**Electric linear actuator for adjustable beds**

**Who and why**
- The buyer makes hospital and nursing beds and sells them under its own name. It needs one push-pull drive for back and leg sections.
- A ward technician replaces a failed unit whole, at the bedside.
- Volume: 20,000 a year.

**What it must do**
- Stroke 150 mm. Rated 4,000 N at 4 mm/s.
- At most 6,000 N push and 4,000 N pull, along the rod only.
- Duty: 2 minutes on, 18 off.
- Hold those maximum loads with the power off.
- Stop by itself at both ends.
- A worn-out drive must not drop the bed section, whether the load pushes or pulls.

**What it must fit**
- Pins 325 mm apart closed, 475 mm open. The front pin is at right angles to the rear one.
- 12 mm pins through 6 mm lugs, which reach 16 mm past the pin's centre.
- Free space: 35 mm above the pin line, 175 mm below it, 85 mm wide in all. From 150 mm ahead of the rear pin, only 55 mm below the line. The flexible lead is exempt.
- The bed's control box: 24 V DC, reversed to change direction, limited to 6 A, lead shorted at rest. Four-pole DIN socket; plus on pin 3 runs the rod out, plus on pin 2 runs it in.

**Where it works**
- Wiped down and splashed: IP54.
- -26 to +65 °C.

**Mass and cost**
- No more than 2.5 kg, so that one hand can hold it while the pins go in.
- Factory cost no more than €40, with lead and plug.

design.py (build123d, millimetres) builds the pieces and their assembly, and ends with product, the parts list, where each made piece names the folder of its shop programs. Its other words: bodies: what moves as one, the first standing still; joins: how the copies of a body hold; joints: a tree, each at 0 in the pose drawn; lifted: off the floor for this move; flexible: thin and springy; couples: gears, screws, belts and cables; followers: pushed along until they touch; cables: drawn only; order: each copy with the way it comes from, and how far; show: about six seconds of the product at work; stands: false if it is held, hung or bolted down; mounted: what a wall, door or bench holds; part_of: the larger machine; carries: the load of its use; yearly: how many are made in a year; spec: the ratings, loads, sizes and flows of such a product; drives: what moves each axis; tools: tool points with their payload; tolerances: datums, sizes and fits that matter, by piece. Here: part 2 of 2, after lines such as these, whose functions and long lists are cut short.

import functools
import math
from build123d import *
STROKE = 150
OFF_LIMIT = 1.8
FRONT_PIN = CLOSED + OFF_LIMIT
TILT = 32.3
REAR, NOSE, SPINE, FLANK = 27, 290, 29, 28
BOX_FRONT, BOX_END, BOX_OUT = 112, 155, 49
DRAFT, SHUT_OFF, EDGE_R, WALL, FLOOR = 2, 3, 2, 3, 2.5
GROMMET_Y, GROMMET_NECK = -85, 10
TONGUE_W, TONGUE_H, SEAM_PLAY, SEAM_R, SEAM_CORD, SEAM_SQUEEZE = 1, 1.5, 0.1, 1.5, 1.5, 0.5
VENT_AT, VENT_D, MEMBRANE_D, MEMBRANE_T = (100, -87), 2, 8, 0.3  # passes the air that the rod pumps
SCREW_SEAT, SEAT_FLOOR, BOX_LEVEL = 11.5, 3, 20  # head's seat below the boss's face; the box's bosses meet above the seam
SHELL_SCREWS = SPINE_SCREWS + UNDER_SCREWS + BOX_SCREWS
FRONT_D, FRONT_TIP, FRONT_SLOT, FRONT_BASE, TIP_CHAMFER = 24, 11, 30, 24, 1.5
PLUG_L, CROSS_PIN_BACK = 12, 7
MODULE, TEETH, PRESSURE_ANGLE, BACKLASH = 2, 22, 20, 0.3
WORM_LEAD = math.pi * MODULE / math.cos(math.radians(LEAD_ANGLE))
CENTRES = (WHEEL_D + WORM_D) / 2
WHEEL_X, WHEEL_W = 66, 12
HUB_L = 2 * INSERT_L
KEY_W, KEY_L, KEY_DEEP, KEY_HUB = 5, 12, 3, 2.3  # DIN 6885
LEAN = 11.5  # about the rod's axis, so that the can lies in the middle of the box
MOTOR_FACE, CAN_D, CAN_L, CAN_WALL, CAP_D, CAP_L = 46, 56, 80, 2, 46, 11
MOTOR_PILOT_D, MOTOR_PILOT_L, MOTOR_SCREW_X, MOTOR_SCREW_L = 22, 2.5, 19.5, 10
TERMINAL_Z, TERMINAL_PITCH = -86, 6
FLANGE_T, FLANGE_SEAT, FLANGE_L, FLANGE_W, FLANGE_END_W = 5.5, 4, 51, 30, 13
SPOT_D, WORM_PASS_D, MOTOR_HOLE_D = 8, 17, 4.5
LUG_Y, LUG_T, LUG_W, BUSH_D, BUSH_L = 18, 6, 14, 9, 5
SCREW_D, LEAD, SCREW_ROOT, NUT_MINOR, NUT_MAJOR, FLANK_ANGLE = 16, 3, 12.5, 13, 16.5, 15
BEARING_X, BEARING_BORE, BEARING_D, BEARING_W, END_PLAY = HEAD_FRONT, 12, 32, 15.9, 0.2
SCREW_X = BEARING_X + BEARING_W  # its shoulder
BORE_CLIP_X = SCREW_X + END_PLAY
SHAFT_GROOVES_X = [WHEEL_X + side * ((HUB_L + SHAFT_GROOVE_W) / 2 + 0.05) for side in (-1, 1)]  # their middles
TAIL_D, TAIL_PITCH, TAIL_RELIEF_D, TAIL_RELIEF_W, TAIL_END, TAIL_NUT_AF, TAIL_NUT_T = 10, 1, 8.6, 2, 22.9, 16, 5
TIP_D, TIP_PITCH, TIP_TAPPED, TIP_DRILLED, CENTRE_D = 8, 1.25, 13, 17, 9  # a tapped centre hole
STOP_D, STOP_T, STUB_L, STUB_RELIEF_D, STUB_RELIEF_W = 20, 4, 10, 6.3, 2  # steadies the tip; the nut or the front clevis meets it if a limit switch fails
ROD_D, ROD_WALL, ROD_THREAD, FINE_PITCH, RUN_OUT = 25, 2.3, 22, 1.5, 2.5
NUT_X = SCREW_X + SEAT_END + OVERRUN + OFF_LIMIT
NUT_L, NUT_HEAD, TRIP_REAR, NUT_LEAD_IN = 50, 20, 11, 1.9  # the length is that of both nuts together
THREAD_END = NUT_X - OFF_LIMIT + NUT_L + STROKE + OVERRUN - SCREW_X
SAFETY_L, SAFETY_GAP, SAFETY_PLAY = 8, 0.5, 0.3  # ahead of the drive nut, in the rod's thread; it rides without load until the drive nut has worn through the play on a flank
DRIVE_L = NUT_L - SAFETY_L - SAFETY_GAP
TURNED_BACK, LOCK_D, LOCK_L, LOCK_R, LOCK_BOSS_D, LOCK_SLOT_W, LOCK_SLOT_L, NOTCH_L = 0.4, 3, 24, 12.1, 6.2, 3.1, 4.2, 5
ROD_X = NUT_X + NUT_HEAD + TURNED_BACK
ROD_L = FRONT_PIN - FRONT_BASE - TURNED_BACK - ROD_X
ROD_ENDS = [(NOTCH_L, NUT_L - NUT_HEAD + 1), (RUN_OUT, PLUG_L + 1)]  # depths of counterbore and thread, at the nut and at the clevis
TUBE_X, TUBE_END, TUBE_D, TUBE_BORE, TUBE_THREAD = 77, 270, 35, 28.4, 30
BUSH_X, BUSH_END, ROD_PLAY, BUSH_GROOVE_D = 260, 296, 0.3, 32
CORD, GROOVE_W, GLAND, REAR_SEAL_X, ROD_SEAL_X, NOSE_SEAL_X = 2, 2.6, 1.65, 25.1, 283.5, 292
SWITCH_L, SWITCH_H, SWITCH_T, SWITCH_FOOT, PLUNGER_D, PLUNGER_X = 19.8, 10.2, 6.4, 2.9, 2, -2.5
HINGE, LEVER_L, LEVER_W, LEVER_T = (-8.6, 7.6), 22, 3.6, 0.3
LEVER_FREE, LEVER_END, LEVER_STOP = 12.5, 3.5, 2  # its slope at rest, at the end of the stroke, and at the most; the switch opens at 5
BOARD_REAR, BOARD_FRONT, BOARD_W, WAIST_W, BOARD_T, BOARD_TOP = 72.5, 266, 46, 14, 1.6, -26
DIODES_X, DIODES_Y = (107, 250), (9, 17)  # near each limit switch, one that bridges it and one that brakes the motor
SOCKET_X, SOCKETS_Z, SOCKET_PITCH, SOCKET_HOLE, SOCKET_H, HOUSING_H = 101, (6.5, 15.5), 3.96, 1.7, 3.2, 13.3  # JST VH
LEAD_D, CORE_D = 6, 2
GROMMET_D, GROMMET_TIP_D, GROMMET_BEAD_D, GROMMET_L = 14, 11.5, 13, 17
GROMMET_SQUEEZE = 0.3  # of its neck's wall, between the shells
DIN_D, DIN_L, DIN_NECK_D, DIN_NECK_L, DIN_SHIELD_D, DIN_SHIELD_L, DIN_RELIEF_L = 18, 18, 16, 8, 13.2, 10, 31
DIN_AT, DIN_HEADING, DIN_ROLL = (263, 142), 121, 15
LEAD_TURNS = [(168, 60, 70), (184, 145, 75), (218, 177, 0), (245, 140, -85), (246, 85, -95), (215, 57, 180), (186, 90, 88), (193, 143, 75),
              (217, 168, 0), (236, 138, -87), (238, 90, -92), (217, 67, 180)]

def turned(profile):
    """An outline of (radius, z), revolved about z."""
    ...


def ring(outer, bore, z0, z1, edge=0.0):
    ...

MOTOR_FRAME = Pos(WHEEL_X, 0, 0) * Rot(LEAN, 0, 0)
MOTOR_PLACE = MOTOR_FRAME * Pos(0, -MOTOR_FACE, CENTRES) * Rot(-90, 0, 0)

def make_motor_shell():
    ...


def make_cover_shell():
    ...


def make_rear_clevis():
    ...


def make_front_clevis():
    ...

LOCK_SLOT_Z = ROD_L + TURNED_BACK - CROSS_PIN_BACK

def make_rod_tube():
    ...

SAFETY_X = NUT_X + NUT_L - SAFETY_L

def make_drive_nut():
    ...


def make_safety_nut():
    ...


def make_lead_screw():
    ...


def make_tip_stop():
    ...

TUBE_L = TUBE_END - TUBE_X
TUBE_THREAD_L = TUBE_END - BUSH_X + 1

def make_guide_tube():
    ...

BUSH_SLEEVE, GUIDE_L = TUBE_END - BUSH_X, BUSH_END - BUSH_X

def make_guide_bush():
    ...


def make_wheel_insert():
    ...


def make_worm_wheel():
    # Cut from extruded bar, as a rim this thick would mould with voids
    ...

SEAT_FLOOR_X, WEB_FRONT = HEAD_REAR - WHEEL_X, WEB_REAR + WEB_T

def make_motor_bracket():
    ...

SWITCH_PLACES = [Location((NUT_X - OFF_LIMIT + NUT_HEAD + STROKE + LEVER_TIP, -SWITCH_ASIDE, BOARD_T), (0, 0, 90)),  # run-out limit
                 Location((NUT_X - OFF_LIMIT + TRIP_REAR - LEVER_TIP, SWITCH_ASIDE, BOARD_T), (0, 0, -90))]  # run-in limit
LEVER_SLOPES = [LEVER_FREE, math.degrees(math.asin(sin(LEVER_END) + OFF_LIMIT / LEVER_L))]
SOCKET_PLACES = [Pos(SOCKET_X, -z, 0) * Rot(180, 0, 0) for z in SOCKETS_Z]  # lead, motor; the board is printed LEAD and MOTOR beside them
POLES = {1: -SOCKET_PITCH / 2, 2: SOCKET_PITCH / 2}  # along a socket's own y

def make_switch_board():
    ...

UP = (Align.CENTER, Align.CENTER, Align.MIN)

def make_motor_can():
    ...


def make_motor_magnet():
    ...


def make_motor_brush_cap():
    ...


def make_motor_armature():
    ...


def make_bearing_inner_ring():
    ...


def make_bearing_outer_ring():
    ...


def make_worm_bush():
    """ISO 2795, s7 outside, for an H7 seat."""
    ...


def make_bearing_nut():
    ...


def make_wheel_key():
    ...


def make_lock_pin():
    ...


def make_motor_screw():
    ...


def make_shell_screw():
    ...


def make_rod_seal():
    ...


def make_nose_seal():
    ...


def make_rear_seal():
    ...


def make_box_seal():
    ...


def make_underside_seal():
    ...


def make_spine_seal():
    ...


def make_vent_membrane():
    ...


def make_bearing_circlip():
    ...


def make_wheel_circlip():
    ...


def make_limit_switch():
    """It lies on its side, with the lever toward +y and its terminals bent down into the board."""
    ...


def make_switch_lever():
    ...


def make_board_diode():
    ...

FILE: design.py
def make_board_socket():
    with BuildPart() as socket:
        Box(8.5, 7.9, SOCKET_H, align=UP)
        with Locations((-3.75, 0, 0)):
            Box(1, 5, 9.4, align=UP)  # the wall that keys the plug and holds its latch
        with Locations(*[(0, way * SOCKET_PITCH / 2, -3.7) for way in (-1, 1)]):
            Box(1.14, 1.14, 14.6, align=UP)
    return socket.part


def make_lead_plug():
    with BuildPart() as plug:
        with Locations((0, 0, SOCKET_H)):
            Box(6.4, 7.9, HOUSING_H, align=UP)
        with Locations(*[(0, way * SOCKET_PITCH / 2, SOCKET_H) for way in (-1, 1)]):
            Box(1.1, 1.14, 8, align=UP, mode=Mode.SUBTRACT)  # the contacts grip the posts
        with Locations(*[(0, way * SOCKET_PITCH / 2, SOCKET_H + HOUSING_H) for way in (-1, 1)]):
            Hole(CORE_D / 2 + 0.2, 3)
    return plug.part


def make_grommet():
    """Moulded on the lead; z = 0 is the box's front face."""
    flange, neck, tip, bead = GROMMET_D / 2, GROMMET_NECK / 2 + GROMMET_SQUEEZE, GROMMET_TIP_D / 2, GROMMET_BEAD_D / 2
    inside = -WALL - 0.2
    return turned([(LEAD_D / 2, inside - 2), (flange, inside - 2), (flange, inside), (neck, inside), (neck, 0), (flange, 0), (tip, GROMMET_L - 3.5), (bead, GROMMET_L - 3),
                   (bead, GROMMET_L - 0.6), (bead - 0.6, GROMMET_L), (LEAD_D / 2, GROMMET_L)])


def make_din_plug():
    """Its pins point along z, and the lead leaves along x."""
    with BuildPart() as relief:
        add(turned([(0, 0), (DIN_D / 2 - 0.3, 0), (DIN_D / 2 - 1, DIN_D * 0.75), (LEAD_D / 2 + 0.5, DIN_RELIEF_L), (0, DIN_RELIEF_L)]))
        for k in range(4):
            z = DIN_D * 0.75 + 4 * k
            add(ring(DIN_D, LEAD_D + 5 - 1.4 * k, z, z + 1.6), mode=Mode.SUBTRACT)
    with BuildPart() as plug:
        add(ring(DIN_D, 0, -DIN_D / 2, DIN_L - DIN_D / 2))
        fillet(plug.edges().group_by(Axis.Z)[0], 1.5)
        add(ring(DIN_NECK_D, 0, 0, DIN_L - DIN_D / 2 + DIN_NECK_L))
        add(ring(DIN_D, DIN_NECK_D - 2, DIN_L - DIN_D / 2, DIN_L - DIN_D / 2 + 1), mode=Mode.SUBTRACT)
        add(Rot(0, 90, 0) * relief.part)
    return plug.part


def make_din_shield():
    """DIN pattern to IEC 60130-9, four pins."""
    face = DIN_L - DIN_D / 2 + DIN_NECK_L
    with BuildPart() as shield:
        add(ring(DIN_SHIELD_D, 0, face, face + DIN_SHIELD_L))
        add(ring(DIN_SHIELD_D - 1, 0, face + 1, face + DIN_SHIELD_L), mode=Mode.SUBTRACT)
        with Locations((0, 0, face)):
            with PolarLocations(3.5, 4, 72, 288):
                Cylinder(0.75, DIN_SHIELD_L - 1, align=UP)
        with Locations(Location((DIN_SHIELD_D / 2, 0, face + DIN_SHIELD_L / 2), (0, 90, 0))):
            Cylinder(2, 3, mode=Mode.SUBTRACT)  # latching window
    return shield.part


# ---------------------------------------------------------------- places

FOOT = (BOX_FRONT - EDGE_R) * math.sin(math.radians(TILT)) + (BOX_END - EDGE_R) * math.cos(math.radians(TILT)) + EDGE_R
POSE = Pos(0, 0, FOOT) * Rot(0, TILT, 0) * Rot(90, 0, 0)
MOTOR = POSE * MOTOR_PLACE
BRACKET = POSE * MOTOR_FRAME
BOARD = POSE * Pos(0, BOARD_TOP - BOARD_T, 0) * Rot(-90, 0, 0)
LEVERS = [BOARD * place * Pos(*HINGE, SWITCH_T / 2) * Rot(0, 0, slope - LEVER_FREE) for place, slope in zip(SWITCH_PLACES, LEVER_SLOPES)]
DIN = Pos(*DIN_AT, DIN_D / 2) * Rot(0, 0, DIN_HEADING) * Rot(0, 90, 0) * Rot(0, 0, 90 + DIN_ROLL)


def on_axis(x, turn=0, y=0):
    """The place of a piece whose z lies along the rod."""
    return POSE * Pos(x, y, 0) * Rot(0, 90, 0) * Rot(0, 0, turn)


def point(x, y, z, frame=POSE):
    return [round(v, 3) for v in (frame * Pos(x, y, z)).position]


def way(x, y, z, frame=POSE):
    return [round(v, 6) for v in ((frame * Pos(x, y, z)).position - frame.position).normalized()]


if __name__ == "__main__":
    shell_screw, motor_screw, magnet, wheel_circlip, lock_pin = make_shell_screw(), make_motor_screw(), make_motor_magnet(), make_wheel_circlip(), make_lock_pin()
    insert, switch, lever, socket, lead_plug = make_wheel_insert(), make_limit_switch(), make_switch_lever(), make_board_socket(), make_lead_plug()
    diode = make_board_diode()
    assembly = Compound(children=[
        POSE * make_motor_shell(),  # Motor shell-1
        POSE * make_cover_shell(),  # Cover shell-1
        *[POSE * Location((x, y, level - SCREW_SEAT), (180, 0, 0)) * shell_screw for x, y, level, _ in SHELL_SCREWS],  # Shell screw
        POSE * make_spine_seal(),  # Spine seal-1
        POSE * make_underside_seal(),  # Underside seal-1
        POSE * make_box_seal(),  # Box seal-1
        POSE * Pos(*VENT_AT, FLOOR - FLANK) * make_vent_membrane(),  # Vent membrane-1
        on_axis(0) * make_rear_clevis(),  # Rear clevis-1
        on_axis(REAR_SEAL_X) * make_rear_seal(),  # Rear seal-1
        MOTOR * make_motor_can(),  # Motor can-1
        *[MOTOR * Rot(0, 0, turn) * magnet for turn in (20, 200)],  # Motor magnet
        MOTOR * make_motor_brush_cap(),  # Motor brush cap-1
        MOTOR * make_motor_armature(),  # Motor armature with worm-1
        BRACKET * make_motor_bracket(),  # Motor bracket-1
        *[MOTOR * Pos(x, 0, FLANGE_SEAT) * motor_screw for x in (-MOTOR_SCREW_X, MOTOR_SCREW_X)],  # Motor screw, thread lock
        MOTOR * Pos(0, 0, MOTOR_FACE + LUG_Y - BUSH_L / 2) * make_worm_bush(),  # Worm bush-1
        on_axis(WHEEL_X, LEAN) * make_worm_wheel(),  # Worm wheel-1
        *[on_axis(WHEEL_X, LEAN) * Rot(turn, 0, 0) * Pos(0, 0, -HUB_L / 2) * insert for turn in (0, 180)],  # Wheel insert
        on_axis(WHEEL_X, LEAN) * Location((SCREW_D / 2 - KEY_DEEP, 0, 0), (0, 90, 0)) * make_wheel_key(),  # Wheel key-1
        *[on_axis(x) * wheel_circlip for x in SHAFT_GROOVES_X],  # Wheel circlip
        on_axis(SCREW_X, LEAN) * make_lead_screw(),  # Lead screw-1
        on_axis(BEARING_X) * make_bearing_inner_ring(),  # Bearing inner ring-1
        on_axis(BEARING_X) * make_bearing_outer_ring(),  # Bearing outer ring-1
        on_axis(BEARING_X) * Rot(180, 0, 0) * make_bearing_nut(),  # Bearing nut, thread lock-1
        on_axis(BORE_CLIP_X) * make_bearing_circlip(),  # Bearing circlip-1
        on_axis(SCREW_X + THREAD_END) * make_tip_stop(),  # Tip stop, thread lock-1
        on_axis(NUT_X) * make_drive_nut(),  # Drive nut-1
        on_axis(SAFETY_X) * make_safety_nut(),  # Safety nut, thread lock-1
        on_axis(ROD_X) * make_rod_tube(),  # Rod tube-1
        on_axis(FRONT_PIN, 90) * make_front_clevis(),  # Front clevis-1
        on_axis(NUT_X + LOCK_L / 2, y=-LOCK_R) * lock_pin,  # Lock pin-1
        on_axis(ROD_X + LOCK_SLOT_Z) * Rot(90, 0, 0) * lock_pin,  # Lock pin-2
        on_axis(TUBE_X) * make_guide_tube(),  # Guide tube-1
        on_axis(BUSH_X) * make_guide_bush(),  # Guide bush-1
        on_axis(ROD_SEAL_X) * make_rod_seal(),  # Rod seal-1
        on_axis(NOSE_SEAL_X) * make_nose_seal(),  # Nose seal-1
        BOARD * make_switch_board(),  # Switch board-1
        *[BOARD * place * switch for place in SWITCH_PLACES],  # Limit switch
        *[place * lever for place in LEVERS],  # Switch lever
        *[BOARD * Pos(x, y, BOARD_T) * diode for x in DIODES_X for y in DIODES_Y],  # Board diode
        *[BOARD * place * socket for place in SOCKET_PLACES],  # Board socket
        *[BOARD * place * lead_plug for place in SOCKET_PLACES],  # Lead plug
        on_axis(BOX_FRONT, y=GROMMET_Y) * make_grommet(),  # Cable grommet-1
        DIN * make_din_plug(),  # DIN plug-1
        DIN * make_din_shield(),  # DIN plug shield-1
    ])

ALONG, BACK, UPWARD, DOWNWARD, INWARD = way(1, 0, 0), way(-1, 0, 0), way(0, 1, 0), way(0, -1, 0), way(0, 0, -1)
WORM_WAY = way(0, 0, 1, MOTOR)
MOTOR_NAME = "permanent-magnet DC motor 56 x 80 with worm shaft, 24 V 80 W 1760 rpm, 0.44 N m for 2 minutes in 20, with ball bearing and thermal cut-out"
SWITCH_NAME = "subminiature microswitch with 22 mm lever, 20 x 10 x 6.4, 10 A 250 V, right-angle PCB terminals"
BEARING_NAME = "double-row angular contact ball bearing 3201-2RS, 12 x 32 x 15.9"
DIN_NAME = "right-angle DIN plug, 4 pins, 24 V 6 A, moulded on the lead"
GREY = "#c9cdc3 plastic"
GREASE = "synthetic lithium grease with PTFE, NLGI 2, for plastics, -40 to 130 C"


def tapped(male, d, z0, z1, pitch=FINE_PITCH, x=0):
    return {"male": male, "d": d, "pitch": pitch, "from": [x, 0, z0], "to": [x, 0, z1]}


def core(colour, *points):
    return {"d": CORE_D, "finish": f"{colour} plastic", "through": [["frame", point(*at, frame), way(*to, frame)] for frame, at, to in points]}


def contact(socket, pole):
    """The crimp of that pole, in the plug on that socket."""
    return BOARD * SOCKET_PLACES[socket], (0, POLES[pole], SOCKET_H + HOUSING_H - 2)


def lead_core(colour, pole):
    """From the grommet up to its pole of J1."""
    side = math.copysign(CORE_D / 2, POLES[pole])
    return core(colour, (POSE, (BOX_FRONT - WALL - 1, GROMMET_Y, side), (-1, 0, 0)), (POSE, (SOCKET_X - 0.5, GROMMET_Y + 9, 1.2 * side), (0, 1, 0)), (*contact(0, pole), (0, 0, -1)))


def motor_core(colour, pole):
    """From its pole of J2 down the box's front wall to the brush cap."""
    side = -math.copysign(TERMINAL_PITCH / 2, POLES[pole])
    return core(colour, (*contact(1, pole), (0, 0, 1)), (POSE, (SOCKET_X + 1, GROMMET_Y, SOCKETS_Z[1] + POLES[pole]), (0, -1, 0)),
                (MOTOR, (SOCKET_X + 1 - WHEEL_X, side, TERMINAL_Z + 10), (0, 0, -1)), (MOTOR, (CAP_D / 2 + 2, side, TERMINAL_Z), (-1, 0, 0)))


def sponge_cord(length):
    return {"bought": f"closed-cell EPDM sponge cord {SEAM_CORD} mm, cut {length} long", "material": "foam", "finish": "black rubber", "grams": round(length / 1000, 1)}


def put(*copies, side=None, travel=None, **more):
    return {"put": list(copies), **({"from": side, "travel": travel} if side else {}), **more}


product = {
    "name": "Electric linear actuator for hospital beds, 24 V",
    "yearly": 20000,
    "pieces": {
        "Motor shell": {"folder": "motor_shell", "material": "PA6-GF30", "finish": GREY},
        "Cover shell": {"folder": "cover_shell", "material": "PA6-GF30", "finish": GREY},
        "Rear clevis": {"folder": "rear_clevis", "material": "free-cutting steel 11SMnPb30", "finish": "chrome"},
        "Front clevis": {"folder": "front_clevis", "material": "free-cutting steel 11SMnPb30", "finish": "chrome",
                         "threads": [tapped(True, ROD_THREAD, -FRONT_BASE - PLUG_L, -FRONT_BASE - RUN_OUT + 0.2)]},
        "Rod tube": {"folder": "rod_tube", "material": "aluminium 6061-T6", "finish": "polished aluminium",
                     "threads": [tapped(False, ROD_THREAD, *ROD_ENDS[0]), tapped(False, ROD_THREAD, *[ROD_L - z for z in ROD_ENDS[1]])]},
        "Drive nut": {"folder": "drive_nut", "material": "acetal (POM)", "finish": "white plastic", "lubricant": GREASE, "threads": [tapped(True, ROD_THREAD, DRIVE_L, NUT_HEAD + NOTCH_L)]},
        "Safety nut, thread lock": {"folder": "safety_nut", "material": "brass C360", "finish": "brass", "lubricant": GREASE, "threads": [tapped(True, ROD_THREAD, SAFETY_L, 0)]},
        "Lead screw": {"folder": "lead_screw", "material": "steel C45", "finish": "steel", "lubricant": GREASE,
                       "threads": [tapped(True, TAIL_D, -TAIL_END, -BEARING_W, TAIL_PITCH), tapped(False, TIP_D, THREAD_END, THREAD_END - TIP_TAPPED, TIP_PITCH)]},
        "Tip stop, thread lock": {"folder": "tip_stop", "material": "steel C45", "finish": "blackened steel", "threads": [tapped(True, TIP_D, -STUB_L, -STUB_RELIEF_W, TIP_PITCH)]},
        "Guide tube": {"folder": "guide_tube", "material": "aluminium 6063-T6", "finish": "aluminium", "threads": [tapped(False, TUBE_THREAD, TUBE_L - RUN_OUT, TUBE_L - TUBE_THREAD_L)]},
        "Guide bush": {"folder": "guide_bush", "material": "acetal (POM)", "finish": GREY, "threads": [tapped(True, TUBE_THREAD, 0, BUSH_SLEEVE - RUN_OUT + 0.2)]},
        "Worm wheel": {"folder": "worm_wheel", "material": "acetal (POM)", "finish": "white plastic", "lubricant": GREASE},
        "Wheel insert": {"folder": "wheel_insert", "material": "sintered steel", "finish": "steel"},
        "Motor bracket": {"folder": "motor_bracket", "material": "aluminium A380", "finish": "aluminium"},
        "Switch board": {"folder": "switch_board", "material": "FR4", "finish": "green plastic"},
        "Motor can": {"bought": MOTOR_NAME, "material": "steel", "finish": "zinc steel", "grams": 210, "threads": [tapped(False, 4, 0, -8, 0.7, x) for x in (-MOTOR_SCREW_X, MOTOR_SCREW_X)]},
        "Motor magnet": {"bought": MOTOR_NAME, "material": "ferrite", "finish": "dark grey paint", "grams": 80},
        "Motor brush cap": {"bought": MOTOR_NAME, "material": "pbt", "finish": "black plastic", "grams": 25},
        "Motor armature with worm": {"bought": MOTOR_NAME, "material": "steel", "finish": "steel", "grams": 355},
        "Bearing inner ring": {"bought": BEARING_NAME, "material": "bearing steel", "finish": "steel", "grams": 16},
        "Bearing outer ring": {"bought": BEARING_NAME, "material": "bearing steel", "finish": "steel", "grams": 42},
        "Worm bush": {"bought": "sintered bronze bush 5 x 9 x 5", "material": "sintered bronze", "finish": "bronze", "grams": 1.5},
        "Wheel key": {"bought": "parallel key DIN6885 A 5 x 5 x 12, steel C45", "material": "steel C45", "finish": "bright steel", "grams": 2.14},
        "Wheel circlip": {"bought": "shaft circlip DIN 471 16 x 1, groove 15.2 x 1.1", "material": "spring steel", "finish": "blackened spring steel", "grams": 0.8, "flexible": True},
        "Bearing circlip": {"bought": "bore circlip DIN 472 32 x 1.2, groove 33.7 x 1.3", "material": "spring steel", "finish": "blackened spring steel", "grams": 2.3, "flexible": True},
        "Bearing nut, thread lock": {"bought": "ISO4035 M10x1"},
        "Lock pin": {"bought": "slotted spring pin ISO 13337 3 x 24, light duty, 3.5 kN", "material": "spring steel", "finish": "oiled spring steel", "grams": 0.45, "flexible": True},
        "Motor screw, thread lock": {"bought": "ISO4762 M4x10"},
        "Shell screw": {"bought": "TAPPING 3.9x25"},
        "Rod seal": {"bought": "ORING 25x2", "material": "rubber NBR"},
        "Nose seal": {"bought": "ORING 32x2", "material": "rubber NBR"},
        "Rear seal": {"bought": "ORING 21x2", "material": "rubber NBR"},
        "Spine seal": sponge_cord(288),
        "Underside seal": sponge_cord(228),
        "Box seal": sponge_cord(288),
        "Vent membrane": {"bought": "vent membrane 8 mm, IP67, on a polyester carrier with a self-adhesive rim", "material": "PET", "finish": "white plastic", "grams": 0.02},
        "Limit switch": {"bought": SWITCH_NAME, "material": "pbt", "finish": "black plastic", "grams": 1.6},
        "Switch lever": {"bought": SWITCH_NAME, "material": "stainless steel 301", "finish": "stainless steel", "grams": 0.2},
        "Board diode": {"bought": "Schottky diode 60 V 5 A, SMC case", "material": "FR4", "finish": "black plastic", "grams": 0.25},
        "Board socket": {"bought": "keyed header JST B2P-VH, 2 poles, 10 A", "material": "PA6", "finish": "white plastic", "grams": 0.7},
        "Lead plug": {"bought": "latching plug JST VHR-2N with crimp contacts, 10 A", "material": "PA6", "finish": "white plastic", "grams": 0.9},
        "Cable grommet": {"bought": "strain relief grommet, moulded on the 6 mm lead", "material": "TPE", "finish": "#c4c4b4 plastic", "grams": 3},
        "DIN plug": {"bought": DIN_NAME, "material": "PVC", "finish": "#c4c4b4 plastic", "grams": 10},
        "DIN plug shield": {"bought": DIN_NAME, "material": "brass", "finish": "nickel", "grams": 3},
    },
    "bodies": {
        "frame": ["Motor shell-1"],
        "rod": ["Drive nut-1", "Safety nut, thread lock-1", "Rod tube-1", "Front clevis-1", "Lock pin-1", "Lock pin-2"],
        "spindle": ["Lead screw-1", "Bearing inner ring-1", "Bearing nut, thread lock-1", "Tip stop, thread lock-1", "Worm wheel-1", "Wheel insert-1", "Wheel insert-2",
                    "Wheel key-1", "Wheel circlip-1", "Wheel circlip-2"],
        "armature": ["Motor armature with worm-1"],
        "run-out lever": ["Switch lever-1"],
        "run-in lever": ["Switch lever-2"],
    },
    "joins": [
        ["Worm bush-1", "Motor bracket-1", "press"], ["Vent membrane-1", "Cover shell-1", "glue"],
        ["Lock pin-1", "Drive nut-1", "press"], ["Lock pin-2", "Front clevis-1", "press"],
        *[[f"{part}-{k}", "Switch board-1", "solder"] for part in ("Limit switch", "Board socket") for k in (1, 2)],
        *[[f"Board diode-{k}", "Switch board-1", "solder"] for k in (1, 2, 3, 4)],
        *[[f"Lead plug-{k}", f"Board socket-{k}", "press"] for k in (1, 2)],
    ],
    "joints": [
        {"name": "rod", "type": "slide", "on": "frame", "moves": "rod", "at": point(ROD_X, 0, 0), "axis": ALONG, "range": [-OFF_LIMIT, STROKE - OFF_LIMIT], "lifted": True},
        {"name": "lead screw", "type": "hinge", "on": "frame", "moves": "spindle", "at": point(BEARING_X + BEARING_W / 2, 0, 0), "axis": ALONG},
        {"name": "motor", "type": "hinge", "on": "frame", "moves": "armature", "at": point(0, 0, -4, MOTOR), "axis": WORM_WAY},
        *[{"name": f"{end} limit", "type": "hinge", "on": "frame", "moves": f"{end} lever", "at": point(0, 0, 0, place), "axis": DOWNWARD,
           "range": [round(slope - LEVER_FREE, 2), round(slope - LEVER_STOP, 2)]} for end, place, slope in zip(("run-out", "run-in"), LEVERS, LEVER_SLOPES)],
    ],
    "couples": [
        {"follows": "lead screw", "drive": "rod", "ratio": -360 / LEAD, "between": ["Lead screw-1", "Drive nut-1"]},
        {"follows": "motor", "drive": "lead screw", "ratio": TEETH, "between": ["Motor armature with worm-1", "Worm wheel-1"]},
    ],
    "followers": [
        {"joint": "run-out limit", "between": ["Switch lever-1", "Drive nut-1"], "toward": -1},
        {"joint": "run-in limit", "between": ["Switch lever-2", "Drive nut-1"], "toward": -1},
    ],
    # Greased, the screw (friction 0.1) takes 4.9 N m for 4,000 N, and the worm (0.08) passes 65%: the motor needs 0.34 of its 0.44 N m.
    # 6,000 N need 0.51 N m, and the 6 A limit gives 0.58. 1,760 rpm / 22 x 3 mm = 4 mm/s.
    # It needs no brake: the screw's lead angle of 3.8 degrees locks itself down to a friction of 0.064.
    # At 0.05, 6,000 N would leave 0.02 N m at the motor, which its brushes hold; and the control box shorts it at rest.
    "drives": [{"joint": "rod", "by": ["Motor can-1", "Motor armature with worm-1"], "rated": 4000, "peak": 6000, "speed": 4}],
    # Supply: 24 V DC from the bed's control box, which reverses it; 4 A rated, 6 A at the peak, on two cores of 0.75 mm2.
    # To run out: DIN pin 3, plus - blue - J1.1 - run-in switch - run-out switch - J2.2 - red - motor - black - J2.1 - J1.2 - brown - DIN pin 2.
    # Each switch is normally closed and bridged by a diode, so that the rod can leave its limit. There is no encoder.
    # At its limit a switch changes over, and its normally open contact shorts the motor through a brake diode, which blocks once the supply is reversed.
    # The motor has its own thermal cut-out; fuse and current limit are in the control box.
    "cables": [
        {"d": LEAD_D, "finish": "#b4b4a4 plastic", "through": [
            ["frame", point(BOX_FRONT + GROMMET_L - 2, GROMMET_Y, 0), ALONG], ["frame", [76, 3, 44], [0.8, 0.35, -0.4]], ["frame", [144, 34, 8], [0.8, 0.4, -0.4]],
            *[["frame", [x, y, LEAD_D / 2], way(1, 0, 0, Rot(0, 0, heading))] for x, y, heading in LEAD_TURNS],
            ["frame", [198, 92, 12], [0.1, 0.9, 0.4]], ["frame", point(DIN_RELIEF_L - 1, 0, 0, DIN), way(-1, 0, 0, DIN)]]},
        lead_core("blue", 1), lead_core("brown", 2), motor_core("red", 2), motor_core("black", 1),
    ],
    # Lead, grommet and DIN plug come as one moulded cord
    # The inner and outer threads of both nuts start in step. Once rod and drive nut are pinned, a gauge screw, whose thread is 0.6 mm thicker
    # where the safety nut sits, turns that nut to the middle of its play before the thread lock sets.
    # Worm and wheel get 4 g of the grease, and screw, nuts, tracks and rod seal 6 g, as each is put on.
    "order": [
        {"group": "spindle", "steps": [
            put("Lead screw-1"), put("Bearing inner ring-1", "Bearing outer ring-1", side=BACK, travel=25), put("Bearing nut, thread lock-1", side=BACK, travel=10)]},
        {"group": "wheel", "steps": [put("Worm wheel-1"), put("Wheel insert-1", side=BACK, travel=8), put("Wheel insert-2", side=ALONG, travel=8)]},
        {"group": "nose", "steps": [put("Guide bush-1"), put("Rod seal-1", side=ALONG, travel=15), put("Nose seal-1", side=ALONG, travel=10)]},
        {"group": "rod", "steps": [
            put("Rod tube-1"), put("Safety nut, thread lock-1", side=BACK, travel=35), put("Drive nut-1", side=BACK, travel=35), put("Lock pin-1", side=BACK, travel=26)]},
        {"group": "drive", "steps": [
            put("Motor bracket-1"), put("Worm bush-1", side=WORM_WAY, travel=10), put("Rear clevis-1", side=ALONG, travel=90), put("Rear seal-1", side=BACK, travel=40),
            put("@spindle", side=ALONG, travel=65), put("Bearing circlip-1", side=ALONG, travel=235), put("Wheel circlip-1", side=ALONG, travel=230),
            put("Wheel key-1", side=way(1, 0, 0, on_axis(0, LEAN)), travel=8), put("@wheel", side=ALONG, travel=230), put("Wheel circlip-2", side=ALONG, travel=215),
            put("Motor can-1", "Motor magnet-1", "Motor magnet-2", "Motor brush cap-1", "Motor armature with worm-1", side=way(0, 0, -1, MOTOR), travel=75, lead=WORM_LEAD, at=point(0, 0, 0, MOTOR)),
            put("Motor screw, thread lock-1", "Motor screw, thread lock-2", side=WORM_WAY, travel=12),
            put("@rod", side=ALONG, travel=205, lead=LEAD, at=point(NUT_X, 0, 0)), put("Tip stop, thread lock-1", side=ALONG, travel=35),
            put("Guide tube-1", side=ALONG, travel=230), put("@nose", side=ALONG, travel=45), put("Front clevis-1", side=ALONG, travel=15), put("Lock pin-2", side=UPWARD, travel=26)]},
        {"group": "board", "steps": [
            put("Switch board-1"), put(*[f"Board diode-{k}" for k in (1, 2, 3, 4)], side=UPWARD, travel=6), put("Limit switch-1", "Switch lever-1", side=UPWARD, travel=6), put("Limit switch-2", "Switch lever-2", side=UPWARD, travel=6),
            put("Board socket-1", "Board socket-2", side=DOWNWARD, travel=6), put("Lead plug-1", "Lead plug-2", side=DOWNWARD, travel=10)]},
        {"group": "cover", "steps": [put("Cover shell-1"), put("Spine seal-1", "Underside seal-1", "Box seal-1", "Vent membrane-1", side=way(0, 0, 1), travel=30)]},
        put("Motor shell-1"), put("@drive", side=INWARD, travel=70), put("@board", side=INWARD, travel=45),
        put("Cable grommet-1", side=INWARD, travel=12), put("@cover", side=INWARD, travel=55),
        put(*[f"Shell screw-{k + 1}" for k in range(len(SHELL_SCREWS))], side=INWARD, travel=65), put("DIN plug-1", "DIN plug shield-1", side=[0, 0, 1], travel=20),
    ],
    "show": [{"move": {"rod": to - OFF_LIMIT}, "seconds": seconds, "steady": True}
             for to, seconds in ((STROKE - 5, 2.4), (STROKE, 0.6), (5, 2.4), (0, 0.8))],
    "tools": [{"on": "Front clevis-1", "at": point(FRONT_PIN, 0, 0), "payload_kg": 400}],  # the rated 4,000 N, which act along the rod only
    "carries": [{"on": ["Front clevis-1"], "newtons": 4000, "way": BACK}],
    "stands": False, "mounted": ["Rear clevis-1"], "part_of": "hospital bed",
    "tolerances": {
        "Motor bracket": {"datums": [[MOTOR_SCREW_X - MOTOR_HOLE_D, -MOTOR_FACE, CENTRES], [SEAT_FLOOR_X + BEARING_W / 2, 0, BEARING_D / 2], [0, MOTOR_PILOT_L / 2 - MOTOR_FACE, CENTRES]],
                          "features": [{"at": [0, LUG_Y, CENTRES], "size": "H7", "position": 0.05}]},
        "Lead screw": {"features": [{"at": [BEARING_BORE / 2, 0, -BEARING_W / 2], "size": "js6", "ra": 0.8}]},
    },
    "spec": {"grams": 2350, "volts": 24, "watts": 96, "ip": 54, "celsius": [-26, 65],
             "loads": [{"on": "Front clevis-1", "newtons": 6000, "way": BACK, "at": point(FRONT_PIN, 0, 0)}, {"on": "Front clevis-1", "newtons": 4000, "way": ALONG, "at": point(FRONT_PIN, 0, 0)}]},
}
